We need a belt-driven linear axis for our 120 mm frame size, stroke 1,500 mm, sold without a motor. Our dealers sell to builders of gantries, transfer units and pick-and-place machines. They decide late which end and which side the motor goes on, so all four positions must work from one stocked version. Plan on 1,000 a year. Other strokes should come from the same parts, with only the long items changed.

It has to push 1,300 N and run at 5 m/s, and take a 20 kg tool up at 50 m/s². The slide must carry 6,890 N straight down, or 5,500 N sideways at the level of its underside, and last 5,000 km under the downward load. Repeatability is ±0.1 mm. Keep the length within stroke plus 650 mm, the height within 125 mm and the mass under 35 kg. It works in dusty halls, so IP40 with the motor fitted. It must survive bumping its end stop at 0.3 m/s with the 20 kg on, and then the full push. Greasing has to work from either side without taking anything apart, and a dealer's fitter must be able to retension the belt with the motor left in place.

It has to fit what customers already own. Motor adapters have an 80 mm spigot, 3 mm deep, and four M8 screws 76 mm apart along the axis, 32 mm below and 27 mm above the shaft centre. Their couplings expand in a 23 mm bore, 30 mm deep. Tools bolt on with eight M6 in 9 mm centring sleeves, four along at 40 mm pitch and two across at 20 mm, or with eight M5 at 76 and 116 mm along, 58 mm across. The machine frame uses nuts for 8 mm slots, and the switches are the usual ones for 8 mm T-slots.

## Design

**What the numbers ask for**

The belt has to deliver 1,300 N at the slide. A 20 kg tool and a slide of about 4.2 kg need 24.2 × 50 = 1,210 N. That leaves 90 N for the return pulley, the belt and friction, so the slide must stay light.

The belt pull is higher than the feed force. With the slide near the drive end, the short run loses or gains almost the whole 1,300 N. It must not go slack, or the repeatability suffers, so the pretension is also 1,300 N. A belt end then sees anything from about 0 to 2,600 N, and a pulley up to 2,600 + 1,300 = 3,900 N.

**One rail between the two belt runs**

The belt, the guide and the slide must share 120 mm of width. Two size 15 rails with narrow 34 mm blocks beside a 50 mm belt take 118 mm before there is any wall. So one size 20 rail stands in the middle, with two long flanged blocks, their centres 126 mm apart. The belt returns through a closed channel below the rail, and its upper run ends at the slide.

The heights are tight. The belt clamps overlap the ends of the blocks and pass 2.0 mm above their end caps. A size 25 guide on the same seat, 36 mm high instead of 30, would strike them.

Under 6,890 N each block carries 3,445 N. Taking the 21.2 kN rating for 50 km, life is 50 × (21.2 / 3.445)³ = 11,700 km. A shock factor of 1.3 brings that to 5,300 km.

**Pulley and belt**

The belt has round teeth of 5 mm pitch and is 50 mm wide. Thirty-three teeth give 165 mm a turn, so 5 m/s is 1,818 rpm and 1,300 N is 34.1 N m. With 28 teeth the runs would come 8 mm closer together. The clamps could then no longer overlap the blocks, and the slide would grow.

Each pulley is stainless steel 303, hollow, with a 23 mm coupling bore at both ends. It runs in two sealed 45 × 75 × 16 bearings. Loose flange rings keep the belt on the teeth and space the bearings.

**Motor on any of four faces**

Both end housings are the same part, turned half round. Each side face has the 80 mm recess and the four M8 threads. Three plastic discs close the unused openings.

Pulley, rings and bearings form a cartridge that slides in from one side against a shoulder. A 75 mm retaining ring holds it, with at most 0.35 mm of float. The housings are milled from slices of a hollow 6061 section. Five sides need holes or recesses, so a casting would save little of that work.

Two M8 × 110 screws hold each housing to the profile. They cross the bearing bore between the bearings, each 1 mm from the nearer one. Hard tightening would squeeze the seats, so they get 11 N m, about 7 kN each, with threadlocker. The seats are bored to 75.04 mm to keep the outer rings free. The belt pulls the housings against the profile, so these screws don't carry its tension.

**Tension set at the slide**

Moving the return pulley would be the obvious way to tension the belt. It would need about 11.5 mm of travel for stretch and retensioning, and it would shift the motor face at that end. So the pulleys stay fixed and each belt end is drawn into the slide.

The belt is cut to 770 teeth, 3,850 mm, and stretches 0.21 %, or 8 mm. Each clamp has moved in 4 mm and has about 7.5 mm left. An M8 × 50 screw in a self-locking insert pulls it. The screw has to sit above the belt, 10.7 mm over the cords, which makes a moment of 2,600 × 10.7 = 28 N m. Wings on the clamp carry it in grooves in the slide. Play of 0.05 mm over 32 mm lets the clamp cock by only 0.09°, so the screw is hardly bent.

**Keeping dust out over 1,500 mm**

Bellows that fold to a tenth of the stroke would add 300 mm to the 546 mm that the ends and the slide already take. That breaks the 650 mm limit. A steel strip, 72 × 0.15 mm, adds no length. Two magnetic tapes hold it on the profile, and it passes through a tunnel in the slide.

It must rise 17.5 mm to clear the belt clamps. Bends of 45 mm radius put 200,000 × 0.15 / 90 = 333 MPa in it, first one way, then the other. That calls for hardened strip, and its maker must confirm the fatigue strength. Acetal deflectors lift it, and a sprung shoe at each end lays it down. The slide runs 0.7 mm above the profile.

**Profile and slide**

Both are 6063 extrusions, because most of their features run full length: channel, rail seat, nut slots, switch slots and strip tunnel. Other strokes need only other lengths of profile, rail, belt, strip and tape, and another number of rail screws.

The profile has 1.37 million mm⁴ against vertical bending. Over a 500 mm gap, 6,890 N bends it 6,890 × 500³ / (48 × 70,000 × 1.37 million) = 0.19 mm. The user should support it at about that spacing.

The rail is pushed against a shoulder while its 31 screws go in, and epoxy fills the 0.5 mm gap on the other side. Side loads then meet a shoulder both ways.

Grease nipples sit on both sides of the slide. A cross duct joins each facing pair and feeds one block, so either side reaches both blocks.

**End stops**

Two polyurethane buffers on each housing share the full push, 650 N each. They strike a clip that lies on the slide's end cover. The cover's shelf right behind them, with a tongue into the slide, passes the force to the slide's side walls.

**Order of assembly and service**

1. Rail and tapes go on the profile. The slide, with its blocks, runs on from the end.
2. The cartridges go into the housings. The belt is pushed through the channel and fed round each pulley before the housings are screwed on.
3. The belt ends are clamped and tensioned. The strip is threaded and clamped, then covers, clips and discs go on.

There are no cables. The motor, switches and their leads are the user's.

**Check against the brief**

- Four motor positions, adapter, coupling and tool patterns, nut and switch slots: met. Recess 80 × 3 mm, M8 at 76 mm, 32 below and 27 above; coupling bore 23 × 30 mm; M6 at 40 × 20 mm with 9 mm sleeves, M5 at 76 and 116 × 58 mm; nut slots 8.2 mm wide, switch slots 5.1 mm at the mouth.
- Other strokes from the same parts: met.
- 1,000 a year: not shown; the makers' capacity must be asked.
- Length: met, 2,046 mm, which is stroke plus 546.
- Height: met, 111.5 mm of 125. Mass: met, 31.6 kg of 35.
- Frame width: met over the housings, 120 mm; missed at the push-in discs, which are expected to crown outward by about 1.5 mm a side. Their faces must be moulded hollow, so that they stay within 120 mm once pressed in; trial discs have to show how deep, and that they still grip.
- 1,300 N: to be tested. The belt maker must confirm 2,600 N at the belt ends.
- 5 m/s, and 20 kg at 50 m/s²: to be tested, as only 90 N is left for the return pulley, the belt and friction. The belt takes 0.62 × 50 = 31 N of it; pulley and friction must be added up before release, and the slide lightened if they need more than the rest.
- 6,890 N down for 5,000 km: met by calculation for a load centred on the slide, up to a shock factor of 1.3; rougher duty to be tested. At 1.5 the sum gives only 3,450 km, a miss, so the buyer must say how rough the duty is; the load may have to fall.
- 5,500 N sideways: to be tested. It acts about 34 mm above the ball tracks and adds some 190 N m of roll. The rail is only 20 mm wide, so its screws near the blocks are the weak link. Tipping the rail over its edge, the load pulls on them with about 5,500 × 45.5 / 10 = 25,000 N in all; their preload and threads must be worked out for that before release.
- ±0.1 mm: to be tested.
- IP40: to be tested. The running gaps are 0.7 mm. The housing slots that take the strip's clamp bars are 3.0 mm high and stand 77.5 - 76.8 = 0.7 mm open above the profile. At 3.5 mm they would stand 1.2 mm open, and a 1 mm wire, which IP40 must keep out, could enter them as far as their end wall, 12 mm in. The bars are 72.8 mm long in a recess of 73.4 mm and have 0.55 mm of play to each side in their slots, so one pushed aside leaves at most 0.3 + 0.55 = 0.85 mm beside it.
- End stop at 0.3 m/s, then full push: to be tested, once the peak force on buffers and end cover is worked out. The buffers won't stop a run at working speed; the user adds shock absorbers for that.
- Greasing from either side: met.
- Retensioning with the motor in place: met, but the end cover must come off, and the strip crosses in front of the tension screw. One end of the strip must be freed and drawn back first.

One more trade-off and one hazard remain. The housing screws must come out before a cartridge does. The belt can be driven backward, so an upright axis needs a motor with a brake. That brake holds nothing once the belt breaks, so where anyone can get under the load, the machine builder must add a fall arrester that grips the slide itself. It has to be sized for slide and tool, and may cost some stroke.

I haven't yet drawn the hollow discs into the model that follows, and they hold up the release of every axis. Brake and arrester are the machine builder's, but the manual, still to be written, must demand both and forbid upright use without them.

design.py (build123d, millimetres) builds the pieces and their assembly, and ends with product, the parts list, where each made piece names the folder of its shop programs. Its other words: bodies: what moves as one, the first standing still; joins: how the copies of a body hold; joints: a tree, each at 0 in the pose drawn; flexible: thin and springy; stops: copies that meet at the end of a range; couples: gears, screws, belts and cables; order: each copy with the way it comes from, and how far; show: about six seconds of the product at work; stands: false if it is held, hung or bolted down; mounted: what a wall, door or bench holds; bends: pressed aside as the other moves; in_place: wound, tied or threaded where it sits; carries: the load of its use; yearly: how many are made in a year; spec: the ratings, loads, sizes and flows of such a product; tools: tool points with their payload. Part 1 of 2:

FILE: design.py
"""Toothed-belt linear axis with ball guide and cover strip: 120 mm frame, 1500 mm stroke, sold without a motor."""

import math

from build123d import *


# ---- The axis
STROKE = 1500
FRAME_W = 120
LOAD_Z = 111.5  # load face above the base
AXIS_Z = 45  # pulley axes above the base
SLIDE_X = -150  # where the slide stands, from mid-stroke
SLIDE_L = 310
COVER_L = 12.5  # end cover with its clip
STOP_GAP = 5.5  # clip to housing at the end of the stroke
PROFILE_L = STROKE + SLIDE_L + 2 * (COVER_L + STOP_GAP)

# ---- Threads: pitch and tap drill
THREAD = {5: (0.8, 4.2), 6: (1, 5), 8: (1.25, 6.8), 12: (1.5, 10.5)}
DRILL_POINT = 140
LEAD_IN = 0.3  # chamfer at a hole's mouth
EDGE_BREAK = 0.5

# ---- Belt: round teeth of 5 mm pitch (HTD 5M); 165 mm a turn
BELT_PITCH, BELT_W = 5, 50
BELT_BACK, BELT_LAND = 1.17, 0.57  # outside and inside the pitch line
TOOTH_H, TOOTH_R, TOOTH_ROOT_R = 2.06, 1.49, 0.43  # ISO 13050 H5M
BELT_TEETH = 770  # as cut from the roll
BELT_STRAIN = 0.0021  # at its pretension of 1300 N, which keeps the short run tight under the full feed force
TAUT_PITCH = BELT_PITCH * (1 + BELT_STRAIN)
TEETH = 33
PITCH_R = TEETH * BELT_PITCH / (2 * math.pi)
LAND_Z = AXIS_Z + PITCH_R - BELT_LAND  # land of the upper run

# ---- Guide: profile rail size 20 with two long flanged ball blocks
RAIL_Z = 32
RAIL_L, RAIL_W, RAIL_H, RAIL_WAIST = PROFILE_L - 6, 20, 17.5, 14.6
RAIL_PITCH, RAIL_HOLE, RAIL_HEAD, RAIL_SINK = 60, 6, 9.5, 8.5
RAIL_SCREWS = int((RAIL_L - 20) // RAIL_PITCH) + 1
RAIL_HOLES = [(k - (RAIL_SCREWS - 1) / 2) * RAIL_PITCH for k in range(RAIL_SCREWS)]
BLOCK_H, BLOCK_GAP, BLOCK_W, BLOCK_BODY, BLOCK_FLANGE = 30, 4.6, 63, 42, 10
BLOCK_L, BLOCK_STEEL, BLOCK_HOLES = 92.2, 65.2, (40, 53)
BLOCK_X, BLOCK_PORT = 63, 39  # from the slide's middle; grease inlet from the block's middle
CAP_DROP, INLET_D, INLET_DEPTH = 1.3, 1.5, 4  # the end caps lie below the block's top; the inner one is pierced for grease
GUIDE_SCREW_L = 18  # M5, for rail and blocks

# ---- Profile
PROFILE_W, PROFILE_H, PROFILE_TOP_W, SIDE_H = 116, 76.8, 96, 54  # its top runs close under the slide and the end covers, for IP40
OPENING_W, LIP_Z = 62, (70.5, 73)  # the lips carry the magnetic tapes
RECESS_W = 73.4  # for the cover strip
MOUNT_SLOT = [(4.1, -1), (4.1, 4.5), (10, 4.5), (10, 7), (4.8, 12.2)]  # half of slot 8, series 40, for roll-in and hammer nuts: across, depth
SIDE_SLOT_Z = 20
FLOOR_SLOT_Y = 12.5
SENSOR_SLOT = [(2.55, -1), (2.55, 1.8), (3.25, 1.8), (3.25, 4.8)]  # half of the 8 mm T-slot for proximity switches
SENSOR_SLOT_AT = (8, 17.5)  # up the leaning side
CHANNEL_W, CHANNEL_Z = 54, (16, 23)  # return run of the belt
# The rail is pushed against the datum shoulder at +y while it is screwed down. The gap at the other shoulder is then
# filled with epoxy, so that side loads meet a shoulder both ways and don't hang on friction.
RAIL_SHOULDER, RAIL_GAP, RAIL_RELIEF = 3, 0.5, 0.6  # height; gap at -y; radius that clears the rail's corners
TROUGH = [(38.5, LIP_Z[0]), (45, 56.5), (45, 53), (21, RAIL_Z + RAIL_SHOULDER)]  # inner wall round the slide
SIDE_CHAMBER = [(21.5, 29), (45.5, 28), (50, 32.5), (52.5, 32.5), (52.5, 51), (50.3, 51)]
CORNER_CHAMBER = [(37.5, 3.8), (53.5, 3.8), (53.5, 7.5), (50, 7.5), (42.5, 15), (37.5, 15)]
TIE_Y, TIE_Z, TIE_L, TIE_THREAD = 30, 9, 110, 23  # M8 screws through the housings
PIN_Y, PIN_Z, PIN_D, PIN_L, PIN_PORT = 37, 22, 7, 28, 6.4  # spring pins
PIN_HOLE = PIN_L / 2 + 0.5
PORT_SLIT = 3.4  # opens each port to a chamber

# ---- Cover strip
STRIP_W, STRIP_T = 72, 0.15
MAGNET_W, MAGNET_T = 5, 1.5
STRIP_Z = LIP_Z[1] + MAGNET_T
STRIP_R, TOUCHDOWN_X = 45, 162  # its bends inside the slide, and where it lands
BAR_W, BAR_L, PLATE_T = 10, 72.8, 2.66  # clamp bar in the housing, just passes the strip's recess; sheet for bars and clamp plates

# ---- End housing: x runs outward from the face that meets the profile
HOUSING_L, HOUSING_H, HOUSING_FLAT, HOUSING_END_H = 100, 91, 55, 83
AXIS_X = 50
CENTRING_D, CENTRING_DEPTH = 80, 3  # H7, for the motor's adapter housing
MOTOR_HOLES = [(AXIS_X + dx, AXIS_Z + dz) for dx in (-38, 38) for dz in (-32, 27)]  # M8
MOTOR_THREAD = 14
FOOT_Y, FOOT_Z, FOOT_THREAD = 40, 22, 12  # M8 for a foot mounting
PLUG_Y, PLUG_SINK, PLUG_THREAD, PLUG_DRILL = 20, 2, 14, 31  # M8 that open into the bore, closed by grub screws
TIE_HOLE, TIE_HEAD, TIE_SINK = 9, 14, 10
BEARING_D, BEARING_BORE, BEARING_B = 75, 45, 16  # 6009-2RS
BEARING_RINGS, BALL_CIRCLE, BALL_D, BALLS = (54, 66), 60, 8.7, 13
BEARING_Y = 35  # inner faces
SEAT_D, SHOULDER_D = 75.04, 70  # F7: the cartridge slides in, and stays free when the housing screws close the seat by 0.02
SEAT_END = BEARING_Y + BEARING_B
RING_T, RING_B, RING_LUG, RING_HOLE, RING_GAP = 2.5, 6.6, 7.8, 3, 9.8  # DIN 472 75 x 2.5
GROOVE_D, GROOVE_W = 78, 2.65  # DIN 472
GROOVE_Y = SEAT_END + 0.2  # leaves the cartridge end float
WINDOW_W, WINDOW_H, WINDOW_R, WINDOW_DEPTH, WINDOW_Z = 55, 10, 4.2, 31, (20, 71)  # for the belt's runs
STRIP_SLOT_W, STRIP_SLOT_H, STRIP_SLOT_DEPTH = 75.6, 3, 12  # close round the clamp bar and close above the profile, for IP40
GRUB_X, GRUB_Y, GRUB_L, GRUB_THREAD = 6, 32.5, 12, 14.5  # M6, clamp the strip
BUFFER_Y, BUFFER_Z, BUFFER_D, BUFFER_TIP = 26, 83.5, 8, 6  # polyurethane, 95 Shore A
BUFFER_HOLE, BUFFER_STEM, BUFFER_GRIP = 4, 7, 0.4
DISC_WALL, SKIRT_T, DISC_PLAY, SPRUE_D = 1.2, 1.2, 0.2, 1.8
DISC_RIBS, DISC_RIB_ARC, DISC_RIB_Z, DISC_GRIP = 6, 20, (0.5, 0.7), 0.2  # on the skirt's end; the disc's face is the spring that presses them on the centring recess
PRY_W, PRY_GAP = 8, 0.8  # two gaps in rim and skirt let a blade in under the disc

# ---- Pulley
PULLEY_L, PULLEY_FACE = 112, 52
PULLEY_D = 2 * (PITCH_R - BELT_LAND)
JOURNAL_D = BEARING_BORE + 0.01  # k5
HUB_BORE, HUB_DEPTH, PULLEY_HOLE = 23, 30, 22  # H7, for the coupling's expanding hub
RELIEF_W, RELIEF_DEPTH = 2, 0.3
GAP_W, GAP_DEPTH, TIP_R = 25.4 / 8, 2.16, 0.48  # round HTD 5M groove with rounded tips, 0.1 clear of the belt's tooth
FLANGE_D, FLANGE_T, FLANGE_TAPER, FLANGE_HUB, FLANGE_BORE = 58, 2, 0.5, 51, 45.08

# ---- Slide: x from its middle, z from its underside
UNDER_Z = 77.5
SLIDE_W, SLIDE_H = 95, LOAD_Z - UNDER_Z
FACE_W, FACE_STEP, SLIDE_SIDE = 68, 1, 30
TUNNEL_W, TUNNEL_Z = 78.5, (12.5, 17.5)  # the strip runs through it
NECK_W, NECK_END, FOOT_W, FOOT_TOP = 60, 88, 69, -8
SEAT_Z = RAIL_Z + BLOCK_H - UNDER_Z
DATUM_H, SEAT_PLAY = 2, 0.15  # the edge at +y lines the blocks up, the other stops them slipping
POCKET_R, DIVE_X, DIVE_W = 5, 118, 74  # pockets for the clamps, and for the strip's way down
WAY_Z, WAY_W = (3, 7), 80  # grooves for the clamps' wings, from the end faces inward
WAY_CUTTER, WAY_END = 32, NECK_END + 6  # diameter and centre of their round ends
SLEEVE_HOLES = [(x, y) for x in (-60, -20, 20, 60) for y in (-10, 10)]  # M6
SLEEVE_D, SLEEVE_DEPTH, SLEEVE_THREAD = 9, 2.1, 11.5  # H7, for centring sleeves
TOOL_HOLES = [(x, y) for x in (-58, -38, 38, 58) for y in (-29, 29)]  # M5
TOOL_THREAD = 10
FLAG_X, FLAG_Z, FLAG_THREAD = 70, 9, 7.5  # M5, for the switch flag
BLOCK_SCREWS = [(end * BLOCK_X + i * BLOCK_HOLES[0] / 2, j * BLOCK_HOLES[1] / 2) for end in (-1, 1) for i in (-1, 1) for j in (-1, 1)]
BLOCK_THREAD = 9.5
GREASE_X, GREASE_Z = BLOCK_X - BLOCK_PORT, 25.5
NIPPLE_D, NIPPLE_L, NIPPLE_HEAD, NIPPLE_T = 5, 3, 6.5, 1.5  # drive-in nipple with the funnel head of DIN 3405
NIPPLE_SEAT, NIPPLE_HOLE = 7, 6.5  # diameter of its counterbore, depth of its reamed hole
NIPPLE_GRIP = 0.08  # over its serrations
RISER_Y, RISER_D = 42.6, 3.8  # upright grease ducts: down past the tunnel, and down to each block
DUCT_Z, DUCT_D = 7, 4.9  # cross duct under the tunnel, drilled from both sides, where its flush plugs show
STOPPER_D, STOPPER_L, STOPPER_LEAD, STOPPER_GRIP, STOPPER_HOLE = 5, 3, 0.4, 0.04, 3.3  # aluminium plugs, pressed flush into the ducts' reamed mouths
SEAL_BORE, SEAL_CORD = 4, 3  # O-ring between the slide and each block's inlet
SEAL_D, SEAL_H = SEAL_BORE + 2 * SEAL_CORD, 0.8 * SEAL_CORD  # squeezed by a fifth
COVER_SCREW_Y, COVER_SCREW_Z, COVER_SCREW_L = 20, 25.5, 10  # M5
TENSION_Z, TENSION_L = 4.5, 50  # M8
INSERT_D, INSERT_L, INSERT_SINK, INSERT_THREAD, INSERT_DRILL = 12, 15, 2, 20, 33

# ---- The belt's path, at tension
PULLEY_X, WRAP = PROFILE_L / 2 + AXIS_X, TEETH * BELT_PITCH / 2
FIRST_TOOTH = 2 * PULLEY_X + WRAP - (BELT_TEETH - 1) * TAUT_PITCH / 2  # from the slide's middle
RIGHT_RUN, LEFT_RUN = PULLEY_X - SLIDE_X - FIRST_TOOTH, PULLEY_X + SLIDE_X - FIRST_TOOTH  # first tooth to the top of each pulley

# ---- Belt clamp: x outward from its inner end, z from the belt's land
CLAMP_TEETH, CLAMP_W, CLAMP_FLOOR, CLAMP_TOP = 6, 58, 8, 13.2
CLAMP_END = 1  # beyond the first and last tooth pitch
CLAMP_L = CLAMP_TEETH * BELT_PITCH + 2 * CLAMP_END
# Each clamp has been drawn in by 4 mm from the slack belt, and has 7.5 mm left for retensioning.
CLAMP_X = FIRST_TOOTH - CLAMP_END - BELT_PITCH / 2
CLAMP_WINDOW_W, CLAMP_WINDOW_H = 51, 4.9
CLAMP_GAP_MOUTH = 3.4  # of the round gaps for the belt's teeth
GUTTER_W, GUTTER_Z = 2.4, (-2.4, 6.1)  # round-ended, along both sides of the window: the teeth end in them, clear of the walls
GUTTER_Y = (CLAMP_WINDOW_W - GUTTER_W) / 2
# The belt pulls 10.7 mm under the tension screw. The milled wings take that moment: they are guided over their whole
# length and can cock by 0.1 degree only, so that the screw is pulled and hardly bent.
WING_W, WING_ROOT, WING_PLAY = WAY_W - 0.6, 27, 0.05
WING_Z = (UNDER_Z + WAY_Z[0] - LAND_Z + WING_PLAY / 2, UNDER_Z + WAY_Z[1] - LAND_Z - WING_PLAY / 2)
CAST_R = 0.6
CLAMP_SCREW_Z = round(UNDER_Z + TENSION_Z - LAND_Z, 1)
BOSS_R, BOSS_L, BOSS_HOLE, BOSS_SPOT = 7.5, 17, 9, 16
CLAMP_STOCK = 0.4  # on the casting, where it is milled
CLAMP_GRUB_Y, CLAMP_GRUB_L = 17, 8  # M8
PLATE_W, EAR_W, EAR_L = 50.4, 57, 3  # the plate's ears stop against the clamp

# ---- Strip deflectors, in the slide's heights
GLIDE_T, GLIDE_PLAY, GUIDE_L = 2, 0.3, 120
RUNNER_Y, RUNNER_H = (36.5, 38.9), 4.6  # edge guides in the tunnel's corners
FINGER_Y, FINGER_L = (9, 29), 20
BRIDGE_X, BRIDGE_L, BRIDGE_T = 15, 10, 1.4  # over the strip, from the deflector's inner end: it keeps the strip's arch off the tunnel's roof
SHUT_OFF = 3  # draft of the window under the bridge
STRIP_LOW, STRIP_HIGH = STRIP_Z - UNDER_Z, TUNNEL_Z[0] + GLIDE_T
RAMP_ANGLE = math.degrees(math.acos(1 - (STRIP_HIGH - STRIP_LOW) / (2 * STRIP_R)))
CREST_X = TOUCHDOWN_X - 2 * STRIP_R * math.sin(math.radians(RAMP_ANGLE))
SHOE_X, SHOE_W, SHOE_FLOOR, SHOE_WALL = (0.2, 8), STRIP_W, -0.5, 1.1  # the shoe closes the strip's recess under the end cover
SHOE_R = 0.6  # of its upright corners, and of the rooms in the end cover
LUG_W, LUG_Z, LUG_FLOOR = 86, (2.2, 3.8), 1.5
SPRING_Y, SPRING_D, SPRING_WIRE, SPRING_FREE, SPIGOT_D, SPIGOT_H = 22, 5, 0.5, 8, 3.6, 3

# ---- End cover and clip: x outward from the slide's end face
DRAFT = 1
COVER_WALL, COVER_R, COVER_ROOF = 2, 4, 16
# The shelf seats the springs and lies right behind the spots that the buffers strike. With its tongue, which pilots in the
# slide's mouth, it is a beam 18 deep that bears on the slide's two side walls.
SHELF_Z, TONGUE_L, TONGUE_W = (5, 8.4), 10, DIVE_W - 0.6
RIB_Y, RIB_T = (13, BUFFER_Y, DIVE_W / 2 + 1), 2  # tie the shelf to the roof
CLIP_W, CLIP_WALL, CLIP_PLAY, CLIP_Z = 67, 1.5, 0.2, (-1.5, 33.7)
CLIP_R, CLIP_APEX, CLIP_EDGE = 100, 15, 4.5  # radius and crown of its front, radius of its top edge
ARM_Z, ARM_T, ARM_TIP, BARB_X, BARB_H = (21.5, 27), 1.2, 2.3, 4.8, 0.7  # snap arms, freed by a blade in the gap beside the clip
BUFFER_L = round(STOP_GAP + (CLIP_APEX - (BUFFER_Z + BUFFER_TIP / 2 - UNDER_Z)) ** 2 / (2 * CLIP_R), 1)
SPRING_L = SHELF_Z[0] - SHOE_FLOOR

BASE = (Align.CENTER, Align.CENTER, Align.MIN)
HANG = (Align.CENTER, Align.CENTER, Align.MAX)
SIDES = (-1, 1)


def symmetric(half):
    """An outline from its half on the +x side."""
    return half + [(-x, y) for x, y in reversed(half)]


def turned(outline):
    """A solid of revolution about z from (radius, z) corners."""
    with BuildPart() as body:
        with BuildSketch(Plane.XZ):
            Polygon(*outline, align=None)
        revolve(axis=Axis.Z)
    return body.part


def point_length(d):
    return d / 2 / math.tan(math.radians(DRILL_POINT / 2))


def drilled(d, depth, lead=LEAD_IN):
    """The room of a drilled hole that runs down from z = 0."""
    mouth = [(d / 2 + lead, 0), (d / 2, -lead)] if lead else [(d / 2, 0)]
    return turned([(0, 0), *mouth, (d / 2, -depth), (0, -depth - point_length(d))])


def drill_depth(d, thread):
    """A tap drill goes this deep for a blind thread."""
    return round(thread + 1.7 * THREAD[d][0], 1)


def tapped(d, thread, depth=None):
    """The room of a tapped hole that runs down from z = 0."""
    core, depth = THREAD[d][1] / 2, depth or drill_depth(d, thread)
    return turned([(0, 0), (d / 2 + LEAD_IN, 0), (d / 2, -LEAD_IN), (d / 2, -thread), (core, -thread), (core, -depth), (0, -depth - point_length(2 * core))])


def facing(at, outward):
    """A place on a face, its z along the face's normal."""
    return Plane(origin=at, z_dir=outward).location


def slope(length, angle=DRAFT):
    return length * math.tan(math.radians(angle))


# ---------------------------------------------------------------- fixed body


def profile_section():
    """The extruded section: 1.37 million mm4 about y and 4.44 million mm4 about z."""
    lean = math.atan2((PROFILE_W - PROFILE_TOP_W) / 2, PROFILE_H - SIDE_H)
    seat = RAIL_W / 2
    with BuildSketch() as chambers:
        for outline in (SIDE_CHAMBER, CORNER_CHAMBER):
            Polygon(*outline, align=None)
        fillet(chambers.vertices(), 0.8)
    with BuildSketch() as section:
        Polygon((0, 0), (PROFILE_W / 2, 0), (PROFILE_W / 2, SIDE_H), (PROFILE_TOP_W / 2, PROFILE_H), (RECESS_W / 2, PROFILE_H), (RECESS_W / 2, LIP_Z[1]),
                (OPENING_W / 2, LIP_Z[1]), (OPENING_W / 2, LIP_Z[0]), *TROUGH, (seat, RAIL_Z + RAIL_SHOULDER), (seat, RAIL_Z), (0, RAIL_Z), align=None)
        fillet([v for v in section.vertices() if v.X > TROUGH[0][0] - 1], 1.5)
        with Locations((FLOOR_SLOT_Y, 0), Location((PROFILE_W / 2, SIDE_SLOT_Z), 90)):
            Polygon(*symmetric(MOUNT_SLOT), align=None, mode=Mode.SUBTRACT)
        with Locations(*[Location((PROFILE_W / 2 - up * math.sin(lean), SIDE_H + up * math.cos(lean)), 90 + math.degrees(lean)) for up in SENSOR_SLOT_AT]):
            Polygon(*symmetric(SENSOR_SLOT), align=None, mode=Mode.SUBTRACT)
        add(chambers.sketch, mode=Mode.SUBTRACT)
        with Locations((seat, RAIL_Z)):
            Circle(RAIL_RELIEF, mode=Mode.SUBTRACT)
        with Locations((TIE_Y, TIE_Z)):  # screw port
            Circle(THREAD[8][1] / 2, mode=Mode.SUBTRACT)
            Rectangle(9, PORT_SLIT, align=(Align.MIN, Align.CENTER), mode=Mode.SUBTRACT)
        with Locations((PIN_Y, PIN_Z)):  # pin port
            Circle(PIN_PORT / 2, mode=Mode.SUBTRACT)
            Rectangle(PORT_SLIT, 9, align=(Align.CENTER, Align.MIN), mode=Mode.SUBTRACT)
        mirror(about=Plane.YZ)
        with Locations((0, sum(CHANNEL_Z) / 2)):
            RectangleRounded(CHANNEL_W, CHANNEL_Z[1] - CHANNEL_Z[0], 2, mode=Mode.SUBTRACT)
        with Locations((-seat, RAIL_Z)):
            Rectangle(RAIL_GAP, RAIL_SHOULDER, align=(Align.MAX, Align.MIN), mode=Mode.SUBTRACT)
    return section.sketch


def make_profile():
    with BuildPart() as profile:
        with BuildSketch(Plane.YZ):
            add(profile_section())
        extrude(amount=PROFILE_L / 2, both=True)
        with Locations(*[(x, 0, RAIL_Z) for x in RAIL_HOLES]):  # M5, through into the belt channel
            Cylinder(2.5, RAIL_Z - CHANNEL_Z[1], align=HANG, mode=Mode.SUBTRACT)
        for end in SIDES:
            with Locations(*[facing((end * PROFILE_L / 2, side * TIE_Y, TIE_Z), (end, 0, 0)) for side in SIDES]):
                Cylinder(4, TIE_THREAD, align=HANG, mode=Mode.SUBTRACT)
            with Locations(*[facing((end * PROFILE_L / 2, side * PIN_Y, PIN_Z), (end, 0, 0)) for side in SIDES]):
                add(drilled(PIN_D, PIN_HOLE), mode=Mode.SUBTRACT)
    return profile.part


def housing_crown():
    """Radius of the curve with which the housing's top falls to its outer end."""
    run, fall = HOUSING_L - HOUSING_FLAT, HOUSING_H - HOUSING_END_H
    return (run**2 + fall**2) / (2 * fall)


def make_housing():
    side_y = FRAME_W / 2
    with BuildPart() as housing:
        with BuildSketch(Plane.XZ):
            with BuildLine():
                Polyline((HOUSING_FLAT, HOUSING_H), (0, HOUSING_H), (0, 0), (HOUSING_L, 0), (HOUSING_L, HOUSING_END_H))
                RadiusArc((HOUSING_FLAT, HOUSING_H), (HOUSING_L, HOUSING_END_H), housing_crown())
            make_face()
        extrude(amount=side_y, both=True)
        chamfer([e for e in housing.edges() if abs(e.center().Y) > 1], EDGE_BREAK)
        # bearing bore: retaining ring towards -y, shoulder towards +y, a centring recess on both sides
        recess, seat = side_y - CENTRING_DEPTH, SEAT_D / 2
        centring = [(CENTRING_D / 2, recess), (CENTRING_D / 2, side_y - EDGE_BREAK), (CENTRING_D / 2 + EDGE_BREAK, side_y), (0, side_y)]
        with Locations(facing((AXIS_X, 0, AXIS_Z), (0, -1, 0))):
            add(turned([*[(r, -z) for r, z in reversed(centring)], (SHOULDER_D / 2, -recess), (SHOULDER_D / 2, -SEAT_END), (seat, -SEAT_END),
                        (seat, GROOVE_Y), (GROOVE_D / 2, GROOVE_Y), (GROOVE_D / 2, GROOVE_Y + GROOVE_W), (seat, GROOVE_Y + GROOVE_W),
                        (seat, recess - EDGE_BREAK), (seat + EDGE_BREAK, recess), *centring]), mode=Mode.SUBTRACT)
        with Locations(*[facing((x, side * side_y, z), (0, side, 0)) for side in SIDES for x, z in MOTOR_HOLES]):
            add(tapped(8, MOTOR_THREAD), mode=Mode.SUBTRACT)
        # inner face
        with BuildSketch(Plane.YZ):
            with Locations(*[(0, z) for z in WINDOW_Z]):
                RectangleRounded(WINDOW_W, WINDOW_H, WINDOW_R)
        extrude(amount=WINDOW_DEPTH, mode=Mode.SUBTRACT)
        with BuildSketch(Plane.YZ):
            with Locations((0, STRIP_Z + STRIP_SLOT_H / 2)):
                SlotOverall(STRIP_SLOT_W, STRIP_SLOT_H)
        extrude(amount=STRIP_SLOT_DEPTH, mode=Mode.SUBTRACT)
        for y, z, hole in ((PIN_Y, PIN_Z, drilled(PIN_D, PIN_HOLE)), (BUFFER_Y, BUFFER_Z, drilled(BUFFER_HOLE, BUFFER_STEM + 1))):
            with Locations(*[facing((0, side * y, z), (-1, 0, 0)) for side in SIDES]):
                add(hole, mode=Mode.SUBTRACT)
        # outer face
        tie_hole = turned([(0, 0), (TIE_HEAD / 2 + LEAD_IN, 0), (TIE_HEAD / 2, -LEAD_IN), (TIE_HEAD / 2, -TIE_SINK), (TIE_HOLE / 2, -TIE_SINK), (TIE_HOLE / 2, -HOUSING_L), (0, -HOUSING_L)])
        for y, z, hole in ((TIE_Y, TIE_Z, tie_hole), (FOOT_Y, FOOT_Z, tapped(8, FOOT_THREAD)), (PLUG_Y, FOOT_Z, tapped(8, PLUG_THREAD, PLUG_DRILL))):
            with Locations(*[facing((HOUSING_L, side * y, z), (1, 0, 0)) for side in SIDES]):
                add(hole, mode=Mode.SUBTRACT)
        with Locations(*[(GRUB_X, side * GRUB_Y, HOUSING_H) for side in SIDES]):
            add(tapped(6, GRUB_THREAD), mode=Mode.SUBTRACT)
    return housing.part


def make_clamp_bar():
    with BuildPart() as bar:
        with BuildSketch():
            RectangleRounded(BAR_W, BAR_L, 1.5)
        extrude(amount=PLATE_T)
    return bar.part


def make_buffer():
    stem = (BUFFER_HOLE + BUFFER_GRIP) / 2
    return turned([(0, -BUFFER_STEM), (stem - 0.6, -BUFFER_STEM), (stem, 1.2 - BUFFER_STEM), (stem, 0), (BUFFER_D / 2, 0),
                   (BUFFER_D / 2 - 0.3, BUFFER_L - 0.8), (BUFFER_TIP / 2, BUFFER_L), (0, BUFFER_L)])


def make_disc():
    """Its rim stands on the floor of the centring recess, at z = 0."""
    rim, crest, top = CENTRING_D / 2 - DISC_PLAY, CENTRING_D / 2 + DISC_GRIP, CENTRING_DEPTH
    inside = (rim - SKIRT_T, top - DISC_WALL)
    with BuildSketch(Plane.XZ) as rib_section:
        Polygon((rim - SKIRT_T / 2, 0), (rim, 0), *[(crest, z) for z in DISC_RIB_Z], (rim, inside[1]), (rim - SKIRT_T / 2, inside[1]), align=None)
    rib = revolve(rib_section.sketch, Axis.Z, DISC_RIB_ARC).rotate(Axis.Z, -DISC_RIB_ARC / 2)
    with BuildPart() as disc:
        with BuildSketch(Plane.XZ) as section:
            Polygon((0, top), (0, 0), (SPRUE_D / 2 - 0.1, 0), (SPRUE_D / 2, inside[1]), inside, (inside[0] + 0.2, 0), (rim, 0), (rim, top - 0.3), (rim - 0.3, top), align=None)
            fillet([v for v in section.vertices() if v.Y == inside[1]], 0.4)
        revolve(axis=Axis.Z)
        with PolarLocations(0, DISC_RIBS):
            add(rib)
        with PolarLocations(CENTRING_D / 2 - PRY_GAP, 2, start_angle=90):
            Box(2 * PRY_GAP, PRY_W, top, align=(Align.MIN, Align.CENTER, Align.MIN), mode=Mode.SUBTRACT)
            Box(4 * SKIRT_T, PRY_W, inside[1], align=BASE, mode=Mode.SUBTRACT)
    return disc.part


# ---------------------------------------------------------------- pulleys


def gap_centres():
    """Centres of a groove's round, and of the tip radius on its +y side that joins it to the rim."""
    round_at, tip_at, apart = PULLEY_D / 2 - GAP_DEPTH + GAP_W / 2, PULLEY_D / 2 - TIP_R, GAP_W / 2 + TIP_R
    along = (round_at**2 + tip_at**2 - apart**2) / (2 * round_at)
    return Vector(round_at, 0), Vector(along, math.sqrt(tip_at**2 - along**2))


def make_pulley():
    end, face, journal, tip = PULLEY_L / 2, PULLEY_FACE / 2, JOURNAL_D / 2, PULLEY_D / 2
    half = [(PULLEY_HOLE / 2, end - HUB_DEPTH), (HUB_BORE / 2, end - HUB_DEPTH), (HUB_BORE / 2, end - EDGE_BREAK), (HUB_BORE / 2 + EDGE_BREAK, end),
            (journal - 0.6, end), (journal, end - 1.5), (journal, face + RELIEF_W), (journal - RELIEF_DEPTH, face + RELIEF_W), (journal - RELIEF_DEPTH, face)]
    round_at, tip_at = gap_centres()
    flank, rim = tip_at + (round_at - tip_at).normalized() * TIP_R, tip_at.normalized() * tip
    with BuildLine() as pitch:  # one groove, its two tip radii and the land beside it
        ThreePointArc((flank.X, -flank.Y), (tip - GAP_DEPTH, 0), flank)
        RadiusArc((rim.X, -rim.Y), (flank.X, -flank.Y), -TIP_R)
        RadiusArc(flank, rim, -TIP_R)
        RadiusArc(rim, Vector(rim.X, -rim.Y).rotate(Axis.Z, 360 / TEETH), -tip)
    with BuildPart() as pulley:
        with BuildSketch():
            with BuildLine():
                add([pitch.line.rotate(Axis.Z, 360 * k / TEETH) for k in range(TEETH)])
            make_face()
            Circle(PULLEY_HOLE / 2, mode=Mode.SUBTRACT)
        extrude(amount=face, both=True)
        add(turned(half + [(r, -z) for r, z in reversed(half)]))
    return pulley.part


def make_flange_ring():
    """Keeps the belt on the teeth and spaces the bearing; the belt's side is at z = 0."""
    length, bore = BEARING_Y - PULLEY_FACE / 2, FLANGE_BORE / 2
    return turned([(bore + LEAD_IN, 0), (PULLEY_D / 2, 0), (FLANGE_D / 2, FLANGE_TAPER), (FLANGE_D / 2, FLANGE_T), (FLANGE_HUB / 2, FLANGE_T), (FLANGE_HUB / 2, length - LEAD_IN),
                   (FLANGE_HUB / 2 - LEAD_IN, length), (bore + LEAD_IN, length), (bore, length - LEAD_IN), (bore, LEAD_IN)])


# ---------------------------------------------------------------- slide


def slide_outline():
    """Half of the slide's outline above the profile."""
    return [(SLIDE_W / 2, 0), (SLIDE_W / 2, SLIDE_SIDE), (FACE_W / 2, SLIDE_H - FACE_STEP), (FACE_W / 2, SLIDE_H)]


def slide_section(stock=0):
    """The extruded section, with stock on the load face and the blocks' seat."""
    *side, face = slide_outline()
    with BuildSketch() as section:
        Polygon(*symmetric([(FOOT_W / 2, SEAT_Z - DATUM_H), (FOOT_W / 2, FOOT_TOP), (NECK_W / 2, FOOT_TOP), (NECK_W / 2, 0), *side, (face[0], face[1] + stock)]), align=None)
        fillet([v for v in section.vertices() if abs(v.X) > SLIDE_W / 2 - 0.1], 1)
        with Locations((-SEAT_PLAY / 2, SEAT_Z - stock)):
            Rectangle(BLOCK_W + SEAT_PLAY - 2 * stock, DATUM_H, align=(Align.CENTER, Align.MAX), mode=Mode.SUBTRACT)
        with Locations((0, sum(TUNNEL_Z) / 2)):
            Rectangle(TUNNEL_W, TUNNEL_Z[1] - TUNNEL_Z[0], mode=Mode.SUBTRACT)
    return section.sketch


def stopper_seat():
    """The room of a duct's reamed mouth, which runs down from z = 0."""
    return turned([(0, 0), (STOPPER_D / 2, 0), (STOPPER_D / 2, -STOPPER_HOLE), (0, -STOPPER_HOLE)])


def make_duct_plug():
    """Its outer face is at z = 0."""
    r = (STOPPER_D + STOPPER_GRIP) / 2
    return turned([(0, 0), (r, 0), (r, STOPPER_LEAD - STOPPER_L), (r - STOPPER_LEAD / 2, -STOPPER_L), (0, -STOPPER_L)])


def make_slide_body():
    end_x, side_y = SLIDE_L / 2, SLIDE_W / 2
    with BuildPart() as slide:
        with BuildSketch(Plane.YZ):
            add(slide_section())
        extrude(amount=end_x, both=True)
        for turn in (0, 180):  # both ends alike: neck cut away, clamp pocket, the strip's way down, grooves
            for x, width, radius, z in ((NECK_END, SLIDE_W, 0, (SEAT_Z - DATUM_H, 0)), (NECK_END, NECK_W, POCKET_R, (0, TUNNEL_Z[0])), (DIVE_X, DIVE_W, POCKET_R, (0, TUNNEL_Z[0]))):
                with BuildSketch(Plane.XY.offset(z[0]).rotated((0, 0, turn))) as pocket:
                    with Locations((x, 0)):
                        Rectangle(end_x, width, align=(Align.MIN, Align.CENTER))
                    if radius:
                        fillet(pocket.vertices(), radius)
                extrude(amount=z[1] - z[0], mode=Mode.SUBTRACT)
            with BuildSketch(Plane.XY.offset(WAY_Z[0]).rotated((0, 0, turn))):
                with Locations(*[(end_x, side * (WAY_W - WAY_CUTTER) / 2) for side in SIDES]):
                    SlotCenterToCenter(2 * (end_x - WAY_END), WAY_CUTTER)
            extrude(amount=WAY_Z[1] - WAY_Z[0], mode=Mode.SUBTRACT)
        with Locations(*[(x, y, SLIDE_H) for x, y in SLEEVE_HOLES]):
            add(tapped(6, SLEEVE_THREAD), mode=Mode.SUBTRACT)
            add(turned([(0, 0), (SLEEVE_D / 2 + LEAD_IN, 0), (SLEEVE_D / 2, -LEAD_IN), (SLEEVE_D / 2, -SLEEVE_DEPTH), (0, -SLEEVE_DEPTH)]), mode=Mode.SUBTRACT)
        with Locations(*[(x, y, SLIDE_H) for x, y in TOOL_HOLES]):
            add(tapped(5, TOOL_THREAD), mode=Mode.SUBTRACT)
        with Locations(*[facing((x, y, SEAT_Z), (0, 0, -1)) for x, y in BLOCK_SCREWS]):
            add(tapped(5, BLOCK_THREAD), mode=Mode.SUBTRACT)
        for end in SIDES:
            with Locations(facing((end * NECK_END, 0, TENSION_Z), (end, 0, 0))):
                add(tapped(INSERT_D, INSERT_THREAD, INSERT_DRILL), mode=Mode.SUBTRACT)
            with Locations(facing((end * GREASE_X, 0, SEAT_Z), (0, 0, -1))):  # grease outlet, with the O-ring's seat
                Cylinder(SEAL_D / 2, SEAL_H - CAP_DROP, align=HANG, mode=Mode.SUBTRACT)
                add(drilled(RISER_D, DUCT_Z - SEAT_Z, 0), mode=Mode.SUBTRACT)
            for side in SIDES:
                with Locations(facing((end * end_x, side * COVER_SCREW_Y, COVER_SCREW_Z), (end, 0, 0))):
                    add(tapped(5, COVER_SCREW_L), mode=Mode.SUBTRACT)
                with Locations(facing((end * FLAG_X, side * side_y, FLAG_Z), (0, side, 0))):
                    add(tapped(5, FLAG_THREAD), mode=Mode.SUBTRACT)
                # grease runs from the nipple down past the tunnel, then across under it to the outlet
                with Locations(facing((end * GREASE_X, side * side_y, GREASE_Z), (0, side, 0))):
                    Cylinder(NIPPLE_SEAT / 2, NIPPLE_T, align=HANG, mode=Mode.SUBTRACT)
                    add(drilled(NIPPLE_D, NIPPLE_HOLE, 0), mode=Mode.SUBTRACT)
                with Locations(facing((end * GREASE_X, side * RISER_Y, 0), (0, 0, -1))):
                    add([stopper_seat(), drilled(DUCT_D, STOPPER_HOLE + 0.6, 0), drilled(RISER_D, GREASE_Z - 1, 0)], mode=Mode.SUBTRACT)
                with Locations(facing((end * GREASE_X, side * side_y, DUCT_Z), (0, side, 0))):
                    add([stopper_seat(), drilled(DUCT_D, side_y + 0.2, 0)], mode=Mode.SUBTRACT)
    return slide.part


def clamp_gaps():
    """The gaps for the belt's teeth. They run from gutter to gutter and leave the walls whole."""
    half, centre = GAP_W / 2, GAP_W / 2 - GAP_DEPTH
    with BuildSketch() as gap:
        with BuildLine():
            Polyline((-half, centre), (-CLAMP_GAP_MOUTH / 2, 0), (CLAMP_GAP_MOUTH / 2, 0), (half, centre))
            ThreePointArc((half, centre), (0, -GAP_DEPTH), (-half, centre))
        make_face()
    with BuildPart() as gaps:
        with BuildSketch(Plane.XZ):
            with Locations((CLAMP_L / 2, 0)), GridLocations(BELT_PITCH, 0, CLAMP_TEETH, 1):
                add(gap.sketch)
        extrude(amount=GUTTER_Y, both=True)
    return gaps.part


def clamp_window():
    """Section of the room for belt and plate, with a gutter at each side."""
    with BuildSketch() as window:
        Rectangle(2 * GUTTER_Y, CLAMP_WINDOW_H, align=(Align.CENTER, Align.MIN))
        with Locations(*[(side * GUTTER_Y, sum(GUTTER_Z) / 2) for side in SIDES]):
            SlotOverall(GUTTER_Z[1] - GUTTER_Z[0], GUTTER_W, rotation=90)
    return window.sketch


def clamp_casting():
    """With stock on both faces of the wings and under the screw's head."""
    low, high = WING_Z[0] - CLAMP_STOCK, WING_Z[1] + CLAMP_STOCK
    with BuildPart() as casting:
        with BuildSketch(Plane.YZ) as section:
            Polygon(*symmetric([(CLAMP_W / 2, -CLAMP_FLOOR), (CLAMP_W / 2, low), (WING_W / 2, low), (WING_W / 2, high), (WING_ROOT, high), (WING_ROOT - 2, CLAMP_TOP)]), align=None)
            fillet(section.vertices().group_by(Axis.Y)[0], 1.5)
            with Locations((0, CLAMP_SCREW_Z)):
                Circle(BOSS_R)
            fillet([v for v in section.vertices() if abs(v.X) < BOSS_R + 1 and abs(v.Y - CLAMP_TOP) < 0.01], 1.5)
            fillet([v for v in section.vertices() if abs(v.Y - low) < 0.01 and abs(v.X) < CLAMP_W / 2 + 1], CAST_R)
            add(clamp_window(), mode=Mode.SUBTRACT)
        extrude(amount=CLAMP_L)
        chamfer([e for e in casting.edges().filter_by(Axis.Z) if e.center().X < 1 and abs(e.center().Y) > WING_W / 2 - 1], 1)  # lead-in
        with Locations((BOSS_L + CLAMP_STOCK, 0, CLAMP_WINDOW_H)):  # room for the tension screw's head
            Box(CLAMP_L, BOSS_SPOT + 1, 3 * BOSS_R, align=(Align.MIN, Align.CENTER, Align.MIN), mode=Mode.SUBTRACT)
        add(clamp_gaps(), mode=Mode.SUBTRACT)
    return casting.part


def make_belt_clamp():
    with BuildPart() as clamp:
        add(clamp_casting())
        with BuildSketch(Plane.YZ):  # both faces of the wings
            with Locations((WING_ROOT - 2, WING_Z[1])):
                Rectangle(WING_W / 2, 1, align=(Align.MIN, Align.MIN))
            with Locations((CLAMP_W / 2 + CAST_R, WING_Z[0])):
                Rectangle(WING_W / 2, 1, align=(Align.MIN, Align.MAX))
            mirror(about=Plane.YZ)
        extrude(amount=CLAMP_L, mode=Mode.SUBTRACT)
        with Locations(facing((BOSS_L, 0, CLAMP_SCREW_Z), (1, 0, 0))):
            Cylinder(BOSS_HOLE / 2, BOSS_L, align=HANG, mode=Mode.SUBTRACT)
            Cylinder(BOSS_SPOT / 2, CLAMP_L, align=BASE, mode=Mode.SUBTRACT)
        with Locations(*[(CLAMP_L / 2, side * CLAMP_GRUB_Y, CLAMP_TOP) for side in SIDES]):
            Cylinder(4, CLAMP_TOP - CLAMP_WINDOW_H, align=HANG, mode=Mode.SUBTRACT)
    return clamp.part


def make_clamp_plate():
    with BuildPart() as plate:
        with BuildSketch() as outline:
            Rectangle(CLAMP_L, PLATE_W, align=(Align.MIN, Align.CENTER))
            Rectangle(EAR_L, EAR_W, align=(Align.MAX, Align.CENTER))
            fillet([v for v in outline.vertices() if abs(v.X) > 1], 1.5)
        extrude(amount=PLATE_T)
    return plate.part


def glide_section(web):
    """Section of what lies in the tunnel: two runners that guide the strip's edges, and the web between them."""
    inner, outer = RUNNER_Y
    with BuildSketch() as section:
        Polygon((inner, 0), (outer, 0), (outer - slope(RUNNER_H), RUNNER_H), (inner + slope(RUNNER_H), RUNNER_H), align=None)
        mirror(about=Plane.YZ)
        if web:
            Rectangle(sum(RUNNER_Y), GLIDE_T, align=(Align.CENTER, Align.MIN))
            fillet([v for v in section.vertices() if abs(v.Y - GLIDE_T) < 0.01], 0.5)
    return section.sketch


def glide_ends(start, end):
    """Room between two drafted ends."""
    with BuildPart() as room:
        with BuildSketch(Plane.XZ):
            Polygon((start, -STRIP_R), (end, -STRIP_R), (end, 0), (end - slope(RUNNER_H), RUNNER_H), (start + slope(RUNNER_H), RUNNER_H), (start, 0), align=None)
        extrude(amount=TUNNEL_W, both=True)
    return room.part


def make_strip_guide():
    with BuildPart() as guide:
        with BuildSketch(Plane.YZ):
            add(glide_section(True))
        extrude(amount=GUIDE_L / 2, both=True)
        add(glide_ends(GLIDE_PLAY - GUIDE_L / 2, GUIDE_L / 2 - GLIDE_PLAY), mode=Mode.INTERSECT)
    return guide.part


def bridge_window():
    """The room under the lower deflector's bridge. It is open through the web, so that the mould needs no slide."""
    with BuildPart() as window:
        with BuildSketch():
            with Locations((BRIDGE_X, 0)):
                Rectangle(BRIDGE_L + 2 * slope(RUNNER_H, SHUT_OFF), 2 * (RUNNER_Y[0] + slope(RUNNER_H) + slope(RUNNER_H, SHUT_OFF)))
        extrude(amount=RUNNER_H, taper=SHUT_OFF)
        with BuildSketch(Plane.XZ):  # the bridge's crowned sole
            with Locations((BRIDGE_X, RUNNER_H - BRIDGE_T + STRIP_R)):
                Circle(STRIP_R)
        extrude(amount=TUNNEL_W, both=True, mode=Mode.SUBTRACT)
    return window.part


def make_lower_deflector():
    """x from its inner end, z from the tunnel's floor. Two curved fingers lift the strip and a bridge holds it down; the runners reach out to the end cover."""
    crest, length = CREST_X - GUIDE_L / 2, (SLIDE_L - GUIDE_L) / 2 - 0.1
    with BuildPart() as deflector:
        for web, reach in ((True, crest), (False, length)):
            with BuildSketch(Plane.YZ):
                add(glide_section(web))
            extrude(amount=reach)
        with BuildSketch(Plane.XY.offset(RUNNER_H - BRIDGE_T)):
            with Locations((BRIDGE_X, 0)):
                Rectangle(BRIDGE_L, sum(RUNNER_Y))
        extrude(amount=BRIDGE_T, taper=DRAFT)
        add(bridge_window(), mode=Mode.SUBTRACT)
        with BuildSketch(Plane.XZ) as finger:
            with Locations((crest, GLIDE_T - STRIP_R)):
                Circle(STRIP_R)
                Circle(STRIP_R - GLIDE_T, mode=Mode.SUBTRACT)
                Rectangle(FINGER_L, STRIP_R + 1, align=(Align.MIN, Align.MIN), mode=Mode.INTERSECT)
        for y in (FINGER_Y[1], -FINGER_Y[0]):
            extrude(finger.sketch.moved(Pos(0, y, 0)), amount=FINGER_Y[1] - FINGER_Y[0], dir=(0, -1, 0))
        add(glide_ends(0, length), mode=Mode.INTERSECT)
    return deflector.part


def make_upper_deflector():
    """A sprung shoe that lays the strip on the magnets. Its lugs ride between the slide's end face and the cover."""
    middle, length = sum(SHOE_X) / 2, SHOE_X[1] - SHOE_X[0]
    with BuildPart() as shoe:
        with BuildSketch(Plane.XY.offset(LUG_Z[0])):
            with Locations((middle, 0)):
                RectangleRounded(length, SHOE_W, SHOE_R)
        extrude(amount=STRIP_LOW - LUG_Z[0], taper=DRAFT / 2)
        with BuildSketch(Plane.XZ):  # the sole follows the strip's bend
            with Locations((TOUCHDOWN_X - SLIDE_L / 2, STRIP_LOW + STRIP_R)):
                Circle(STRIP_R - STRIP_T)
        extrude(amount=SHOE_W, both=True, mode=Mode.INTERSECT)
        with BuildSketch(Plane.XY.offset(LUG_Z[0])):
            with Locations((middle, 0)):
                Rectangle(length, LUG_W)
        extrude(amount=LUG_Z[1] - LUG_Z[0], taper=DRAFT / 2)
        with BuildSketch(Plane.XY.offset(LUG_Z[1])):
            with Locations((middle, 0)):
                Rectangle(length - 2 * SHOE_WALL, SHOE_W - 2 * COVER_WALL)
        extrude(amount=SHOE_FLOOR - LUG_Z[1], taper=DRAFT / 2, mode=Mode.SUBTRACT)
        with Locations(*[(middle, side * SPRING_Y, SHOE_FLOOR) for side in SIDES]):
            Cone(SPIGOT_D / 2, SPIGOT_D / 2 - 0.2, SPIGOT_H, align=BASE)
            Cone(SPIGOT_D / 2 - 1.1, SPIGOT_D / 2 - 1, SPIGOT_H, align=BASE, mode=Mode.SUBTRACT)
    return shoe.part


def crowned(inset, bottom):
    """The clip's side view, moved in by inset and filled back to x = 0: a falling top, a rounded edge and a crowned front."""
    top = CLIP_Z[1] - inset

    def front(z):
        return COVER_L - CLIP_R + math.sqrt((CLIP_R - inset) ** 2 - (z - CLIP_APEX) ** 2), z

    foot, edge = front(bottom + slope(COVER_L)), front(top - slope(COVER_L, 2 * DRAFT))
    with BuildSketch() as view:
        with BuildLine():
            Polyline(edge, (0, top), (0, bottom), foot)
            ThreePointArc(foot, front(CLIP_APEX), edge)
        make_face()
        fillet(view.vertices().sort_by(Axis.Y)[-2], CLIP_EDGE - inset)
    return view.sketch


def ear_body(inset):
    """The cover's ear on the +y side, or with inset its hollow."""
    inner, outer = CLIP_W / 2 + CLIP_PLAY + inset, SLIDE_W / 2 - CLIP_PLAY - inset
    with BuildPart() as ear:
        with BuildSketch(Plane.YZ):
            Polygon((inner, inset), (outer, inset), (outer, SLIDE_SIDE - inset), (inner, SLIDE_H - FACE_STEP - inset), align=None)
        extrude(amount=COVER_L - 0.8 - inset, taper=DRAFT)
        front = ear.faces().sort_by(Axis.X)[-1].edges()
        fillet([front.sort_by(Axis.Y)[-1], front.sort_by(Axis.Z)[-1]], COVER_R - inset)
    return ear.part


def cover_body():
    """The end cover before it is hollowed: two ears, the shoe's housing between them, and the plate for the screws."""
    between = CLIP_W / 2 + 1
    with BuildPart() as body:
        with BuildSketch(Plane.XZ):
            add(crowned(CLIP_WALL, 0.1))
            Polygon((COVER_WALL, CLIP_Z[1]), (COVER_WALL, COVER_ROOF + COVER_WALL), (COVER_L, COVER_ROOF + COVER_WALL - slope(COVER_L)), (COVER_L, CLIP_Z[1]), align=None, mode=Mode.SUBTRACT)
        extrude(amount=between, both=True)
        add([ear_body(0), mirror(ear_body(0), Plane.XZ, mode=Mode.PRIVATE)])
    return body.part


def make_end_cover():
    depth, inner, mouth = SHOE_X[1] + 0.2, CLIP_W / 2 + CLIP_PLAY, SHOE_W / 2 + GLIDE_PLAY
    reach = SLIDE_W / 2 - CLIP_PLAY - COVER_WALL - 1
    with BuildPart() as hollows:
        add(ear_body(COVER_WALL))
        split(bisect_by=Plane(origin=(0, 0, COVER_ROOF + COVER_WALL), z_dir=(-slope(1), 0, 1)))
        with Locations((0, inner - 0.01, sum(ARM_Z) / 2)):  # the notch that the clip's barb snaps into
            Box(BARB_X + 0.1, COVER_WALL + 1, ARM_Z[1] - ARM_Z[0] + 0.4, align=(Align.MIN, Align.MIN, Align.CENTER))
        mirror(about=Plane.XZ)
        with BuildSketch(Plane.YZ) as rooms:  # the shoe's room, open below, and cells above the shelf
            Polygon(*symmetric([(mouth, -1), (mouth, LUG_FLOOR), (reach, LUG_FLOOR), (reach, SHELF_Z[0] + slope(depth, DRAFT / 4))]), align=None)
            with Locations((0, SHELF_Z[1])):
                Rectangle(2 * reach, COVER_ROOF - SHELF_Z[1], align=(Align.CENTER, Align.MIN))
                with Locations(*[(side * y, 0) for side in SIDES for y in RIB_Y]):
                    Rectangle(RIB_T, COVER_ROOF, align=(Align.CENTER, Align.MIN), mode=Mode.SUBTRACT)
            fillet([v for v in rooms.vertices() if v.Y > COVER_WALL + 1], 0.8)
        for outline in rooms.faces():
            room = extrude(Plane.YZ * outline, amount=depth, dir=(1, 0, 0), taper=DRAFT / 2, mode=Mode.PRIVATE)
            add(room.fillet(SHOE_R, room.faces().sort_by(Axis.X)[-1].edges()))
    with BuildPart() as cover:
        add(cover_body())
        add(hollows.part, mode=Mode.SUBTRACT)
        with BuildSketch(Plane.YZ):
            with Locations((0, sum(SHELF_Z) / 2)):
                Rectangle(TONGUE_W, SHELF_Z[1] - SHELF_Z[0] - 0.2)
        extrude(amount=-TONGUE_L, taper=DRAFT / 2)
        chamfer([e for e in cover.edges().group_by(Axis.X)[0] if e.length < TONGUE_L], 2)
        with Locations(*[facing((0, side * COVER_SCREW_Y, COVER_SCREW_Z), (1, 0, 0)) for side in SIDES]):
            Cylinder(2.75, COVER_WALL, align=BASE, mode=Mode.SUBTRACT)
    return cover.part


def clip_body():
    """The clip before it is hollowed."""
    with BuildPart() as body:
        with BuildSketch(Plane.XZ):
            add(crowned(0, CLIP_Z[0]))
        extrude(amount=CLIP_W / 2, both=True)
        with BuildSketch(Plane.XY):
            Polygon((0, -CLIP_W / 2), (COVER_L + 1, slope(COVER_L + 1, DRAFT / 2) - CLIP_W / 2), (COVER_L + 1, CLIP_W / 2 - slope(COVER_L + 1, DRAFT / 2)), (0, CLIP_W / 2), align=None)
        extrude(amount=SLIDE_H, both=True, mode=Mode.INTERSECT)
    return body.part


def make_clip():
    side = CLIP_W / 2
    with BuildPart() as arms:
        with BuildSketch(Plane.XY.offset(ARM_Z[0] - 1)):
            Polygon((ARM_TIP, side - ARM_T), (COVER_L - 1.5, side - ARM_T - 0.2), (COVER_L - 1.5, side - slope(COVER_L - 1.5, DRAFT / 2)), (BARB_X, side - slope(BARB_X, DRAFT / 2)),
                    (BARB_X, side + BARB_H), (BARB_X - 0.5, side + BARB_H), (ARM_TIP, side - 0.2), align=None)
            mirror(about=Plane.XZ)
        extrude(amount=ARM_Z[1] - ARM_Z[0] + 2)
        with BuildSketch(Plane.XZ):
            Polygon((0, ARM_Z[0] + slope(BARB_X)), (COVER_L, ARM_Z[0] - slope(COVER_L - BARB_X)), (COVER_L, ARM_Z[1] + slope(COVER_L - BARB_X)), (0, ARM_Z[1] - slope(BARB_X)), align=None)
        extrude(amount=CLIP_W, both=True, mode=Mode.INTERSECT)
    with BuildPart() as clip:
        add(clip_body())
        with BuildSketch(Plane.XZ):
            add(crowned(CLIP_WALL, CLIP_Z[0] - 1))
        extrude(amount=CLIP_W, both=True, mode=Mode.SUBTRACT)
        add(arms.part)
    return clip.part


def make_spring():
    with BuildPart() as spring:
        Cylinder(SPRING_D / 2, SPRING_L, align=BASE)
        Cylinder(SPRING_D / 2 - SPRING_WIRE, SPRING_L, align=BASE, mode=Mode.SUBTRACT)
    return spring.part


# ---------------------------------------------------------------- bought parts


def on_belt(s, h):
    """(x, z) of the point s along the belt from its first tooth at the right clamp, and h outside the pitch line."""
    s, r = s - RIGHT_RUN, PITCH_R + h
    if s <= 0:
        return PULLEY_X + s, r
    if s <= WRAP:
        return PULLEY_X + r * math.sin(s / PITCH_R), r * math.cos(s / PITCH_R)
    s -= WRAP + 2 * PULLEY_X
    if s <= 0:
        return -PULLEY_X - s, -r
    if s <= WRAP:
        return -PULLEY_X - r * math.sin(s / PITCH_R), -r * math.cos(s / PITCH_R)
    return s - WRAP - PULLEY_X, r

def make_belt():
    """Drawn stretched, as it runs."""
    centre, reach = TOOTH_H - TOOTH_R, TOOTH_R + TOOTH_ROOT_R
    root = Vector(math.sqrt(reach**2 - (centre - TOOTH_ROOT_R) ** 2), TOOTH_ROOT_R)  # along the belt, below the land
    flank = root + (Vector(0, centre) - root) * (TOOTH_ROOT_R / reach)
    half = [flank, root - Vector(1, 1).normalized() * TOOTH_ROOT_R, Vector(root.X, 0)]
    tooth = [*[(-p.X, p.Y) for p in reversed(half)], (0, TOOTH_H), *[(p.X, p.Y) for p in half]]
    start, end, back = -BELT_PITCH / 2, (BELT_TEETH - 1) * TAUT_PITCH + BELT_PITCH / 2, PITCH_R + BELT_BACK
    edges, last = [], on_belt(start, -BELT_LAND)
    for k in range(BELT_TEETH):
        points = [on_belt(k * TAUT_PITCH + u, -BELT_LAND - depth) for u, depth in tooth]
        edges += [Edge.make_line(last, points[0]), *[Edge.make_three_point_arc(*points[n:n + 3]) for n in (0, 2, 4)]]
        last = points[-1]
    with BuildLine() as smooth:
        Polyline(last, on_belt(end, -BELT_LAND), on_belt(end, BELT_BACK), (-PULLEY_X, back))
        ThreePointArc((-PULLEY_X, back), (-PULLEY_X - back, 0), (-PULLEY_X, -back))
        Line((-PULLEY_X, -back), (PULLEY_X, -back))
        ThreePointArc((PULLEY_X, -back), (PULLEY_X + back, 0), (PULLEY_X, back))
        Polyline((PULLEY_X, back), on_belt(start, BELT_BACK), on_belt(start, -BELT_LAND))
    side = Plane.XZ.offset(-BELT_W / 2) * Face(Wire([*edges, *smooth.edges()]))
    return Solid.extrude(side, (0, -BELT_W, 0))


def make_cover_strip():
    """Flat when free; drawn as the deflectors lift it through the slide."""
    end, rise = PROFILE_L / 2 + GRUB_X + BAR_W / 2, STRIP_HIGH - STRIP_LOW
    sin, cos = math.sin(math.radians(RAMP_ANGLE)), math.cos(math.radians(RAMP_ANGLE))
    with BuildPart() as strip:
        with BuildSketch(Plane.XZ):
            with BuildLine():
                for side in SIDES:
                    for t in (0, STRIP_T):
                        land, crest = (SLIDE_X + side * TOUCHDOWN_X, t), (SLIDE_X + side * CREST_X, rise + t)
                        turn = (SLIDE_X + side * (CREST_X + (STRIP_R + t) * sin), rise - STRIP_R + (STRIP_R + t) * cos)
                        Line((side * end, t), land)
                        TangentArc(land, turn, tangent=(-side, 0))
                        TangentArc(crest, turn, tangent=(side, 0))
                        Line(crest, (SLIDE_X, rise + t))
                    Line((side * end, 0), (side * end, STRIP_T))
            make_face()
        extrude(amount=STRIP_W / 2, both=True)
    return strip.part


def make_magnetic_tape():
    with BuildPart() as tape:
        Box(PROFILE_L - 2, MAGNET_W, MAGNET_T, align=BASE)
    return tape.part


def rail_bar(length, play):
    w, n, h = RAIL_W / 2 + play, RAIL_WAIST / 2 + play, RAIL_H
    with BuildPart() as bar:
        with BuildSketch(Plane.YZ):
            Polygon(*symmetric([(w, -play), (w, 0.45 * h), (n, 0.58 * h), (n, 0.68 * h), (w, 0.8 * h), (w, 0.95 * h + play), (w - 0.05 * h, h + play)]), align=None)
        extrude(amount=length / 2, both=True)
    return bar.part


def make_rail():
    with BuildPart() as rail:
        add(rail_bar(RAIL_L, 0))
        with Locations(*[(x, 0, RAIL_H) for x in RAIL_HOLES]):
            CounterBoreHole(RAIL_HOLE / 2, RAIL_HEAD / 2, RAIL_SINK)
    return rail.part


def make_ball_block():
    """z from the rail's underside. The grease inlet lies on top of the end cap at -x."""
    height = BLOCK_H - BLOCK_GAP
    with BuildPart() as block:
        with Locations((0, 0, BLOCK_H)):
            Box(BLOCK_STEEL, BLOCK_BODY, height, align=HANG)
            Box(BLOCK_STEEL, BLOCK_W, BLOCK_FLANGE, align=HANG)
        chamfer(block.edges().filter_by(Axis.X).group_by(Axis.Z)[-1], 0.6)
        with Locations((0, 0, BLOCK_GAP)):  # return caps with their wipers
            Box(BLOCK_L, BLOCK_BODY - 1, height - CAP_DROP, align=BASE)
        with Locations((-BLOCK_PORT, 0, BLOCK_H - CAP_DROP)):
            Cylinder(INLET_D / 2, INLET_DEPTH, align=HANG, mode=Mode.SUBTRACT)
        add(rail_bar(BLOCK_L, 0.1), mode=Mode.SUBTRACT)
        with Locations((0, 0, BLOCK_H)), GridLocations(*BLOCK_HOLES, 2, 2):  # pass an M5 from below
            Cylinder(2.65, BLOCK_FLANGE, align=HANG, mode=Mode.SUBTRACT)
    return block.part


def make_inlet_seal():
    with BuildPart() as ring:
        Torus((SEAL_BORE + SEAL_CORD) / 2, SEAL_CORD / 2)
    return ring.part


def bearing_ring(bore, outside):
    with BuildPart() as ring:
        with BuildSketch(Plane.XZ) as section:
            with Locations((bore / 2, 0)):
                Rectangle((outside - bore) / 2, BEARING_B, align=(Align.MIN, Align.MIN))
            chamfer(section.vertices(), 0.4)
            with Locations((BALL_CIRCLE / 2, BEARING_B / 2)):
                Circle(BALL_D / 2 + 0.03, mode=Mode.SUBTRACT)
        revolve(axis=Axis.Z)
    return ring.part


def make_inner_ring():
    return bearing_ring(BEARING_BORE, BEARING_RINGS[0])


def make_outer_ring():
    return bearing_ring(BEARING_RINGS[1], BEARING_D)


def make_bearing_balls():
    with BuildPart() as balls:
        with Locations((0, 0, BEARING_B / 2)):
            Cylinder(BALL_CIRCLE / 2 + 1.5, 1.5)
            Cylinder(BALL_CIRCLE / 2 - 1.5, 1.5, mode=Mode.SUBTRACT)
            with PolarLocations(BALL_CIRCLE / 2, BALLS):
                Sphere(BALL_D / 2)
    return balls.part


def make_bearing_seals():
    with BuildPart() as seals:
        with Locations((0, 0, 1.2), (0, 0, BEARING_B - 1.2)):
            Cylinder(BEARING_RINGS[1] / 2, 1.2)
            Cylinder(BEARING_RINGS[0] / 2 + 0.05, 1.2, mode=Mode.SUBTRACT)
    return seals.part


def make_retaining_ring():
    outer = GROOVE_D / 2
    reach, across = outer - RING_LUG + RING_HOLE, RING_GAP / 2 + RING_HOLE
    turn = math.asin(across / reach)
    with BuildPart() as clip:
        with BuildSketch() as flat:
            Circle(outer + RING_B)
            with Locations((0, -0.2 * RING_B)):
                Circle(outer - 0.8 * RING_B, mode=Mode.SUBTRACT)
            with Locations(Rot(0, 0, math.degrees(turn))), Locations((-RING_GAP / 4, -outer)):
                Rectangle(2 * RING_HOLE + RING_GAP / 2, 2 * RING_LUG)
            mirror(about=Plane.YZ)
            Circle(outer, mode=Mode.INTERSECT)
            Rectangle(RING_GAP, 2 * outer, align=(Align.CENTER, Align.MAX), mode=Mode.SUBTRACT)
            fillet(flat.vertices(), 0.2 * RING_B)
            with Locations(*[(side * across, -reach * math.cos(turn)) for side in SIDES]):
                Circle(RING_HOLE / 2, mode=Mode.SUBTRACT)
        extrude(amount=RING_T)
    return clip.part


def make_spring_pin():
    with BuildPart() as pin:
        Cylinder(PIN_D / 2, PIN_L)
        chamfer(pin.edges().filter_by(GeomType.CIRCLE), 0.35)
        Cylinder(PIN_D / 2 - 0.75, PIN_L, mode=Mode.SUBTRACT)
        Box(0.8, PIN_D, PIN_L, align=(Align.CENTER, Align.MIN, Align.CENTER), mode=Mode.SUBTRACT)
    return pin.part


def socket(screw_top, key, depth):
    with BuildSketch(Plane.XY.offset(screw_top)) as hexagon:
        RegularPolygon(key / 2, 6, major_radius=False)
    return extrude(hexagon.sketch, amount=-depth, mode=Mode.PRIVATE)


def make_cap_screw(d, length):
    head, key = {5: (8.5, 4), 8: (13, 6)}[d]
    with BuildPart() as screw:
        add(turned([(0, -length), (d / 2 - 0.6, -length), (d / 2, 0.6 - length), (d / 2, 0), (head / 2, 0), (head / 2, 0.9 * d), (head / 2 - 0.08 * d, d), (0, d)]))
        add(socket(d, key, 0.55 * d), mode=Mode.SUBTRACT)
    return screw.part
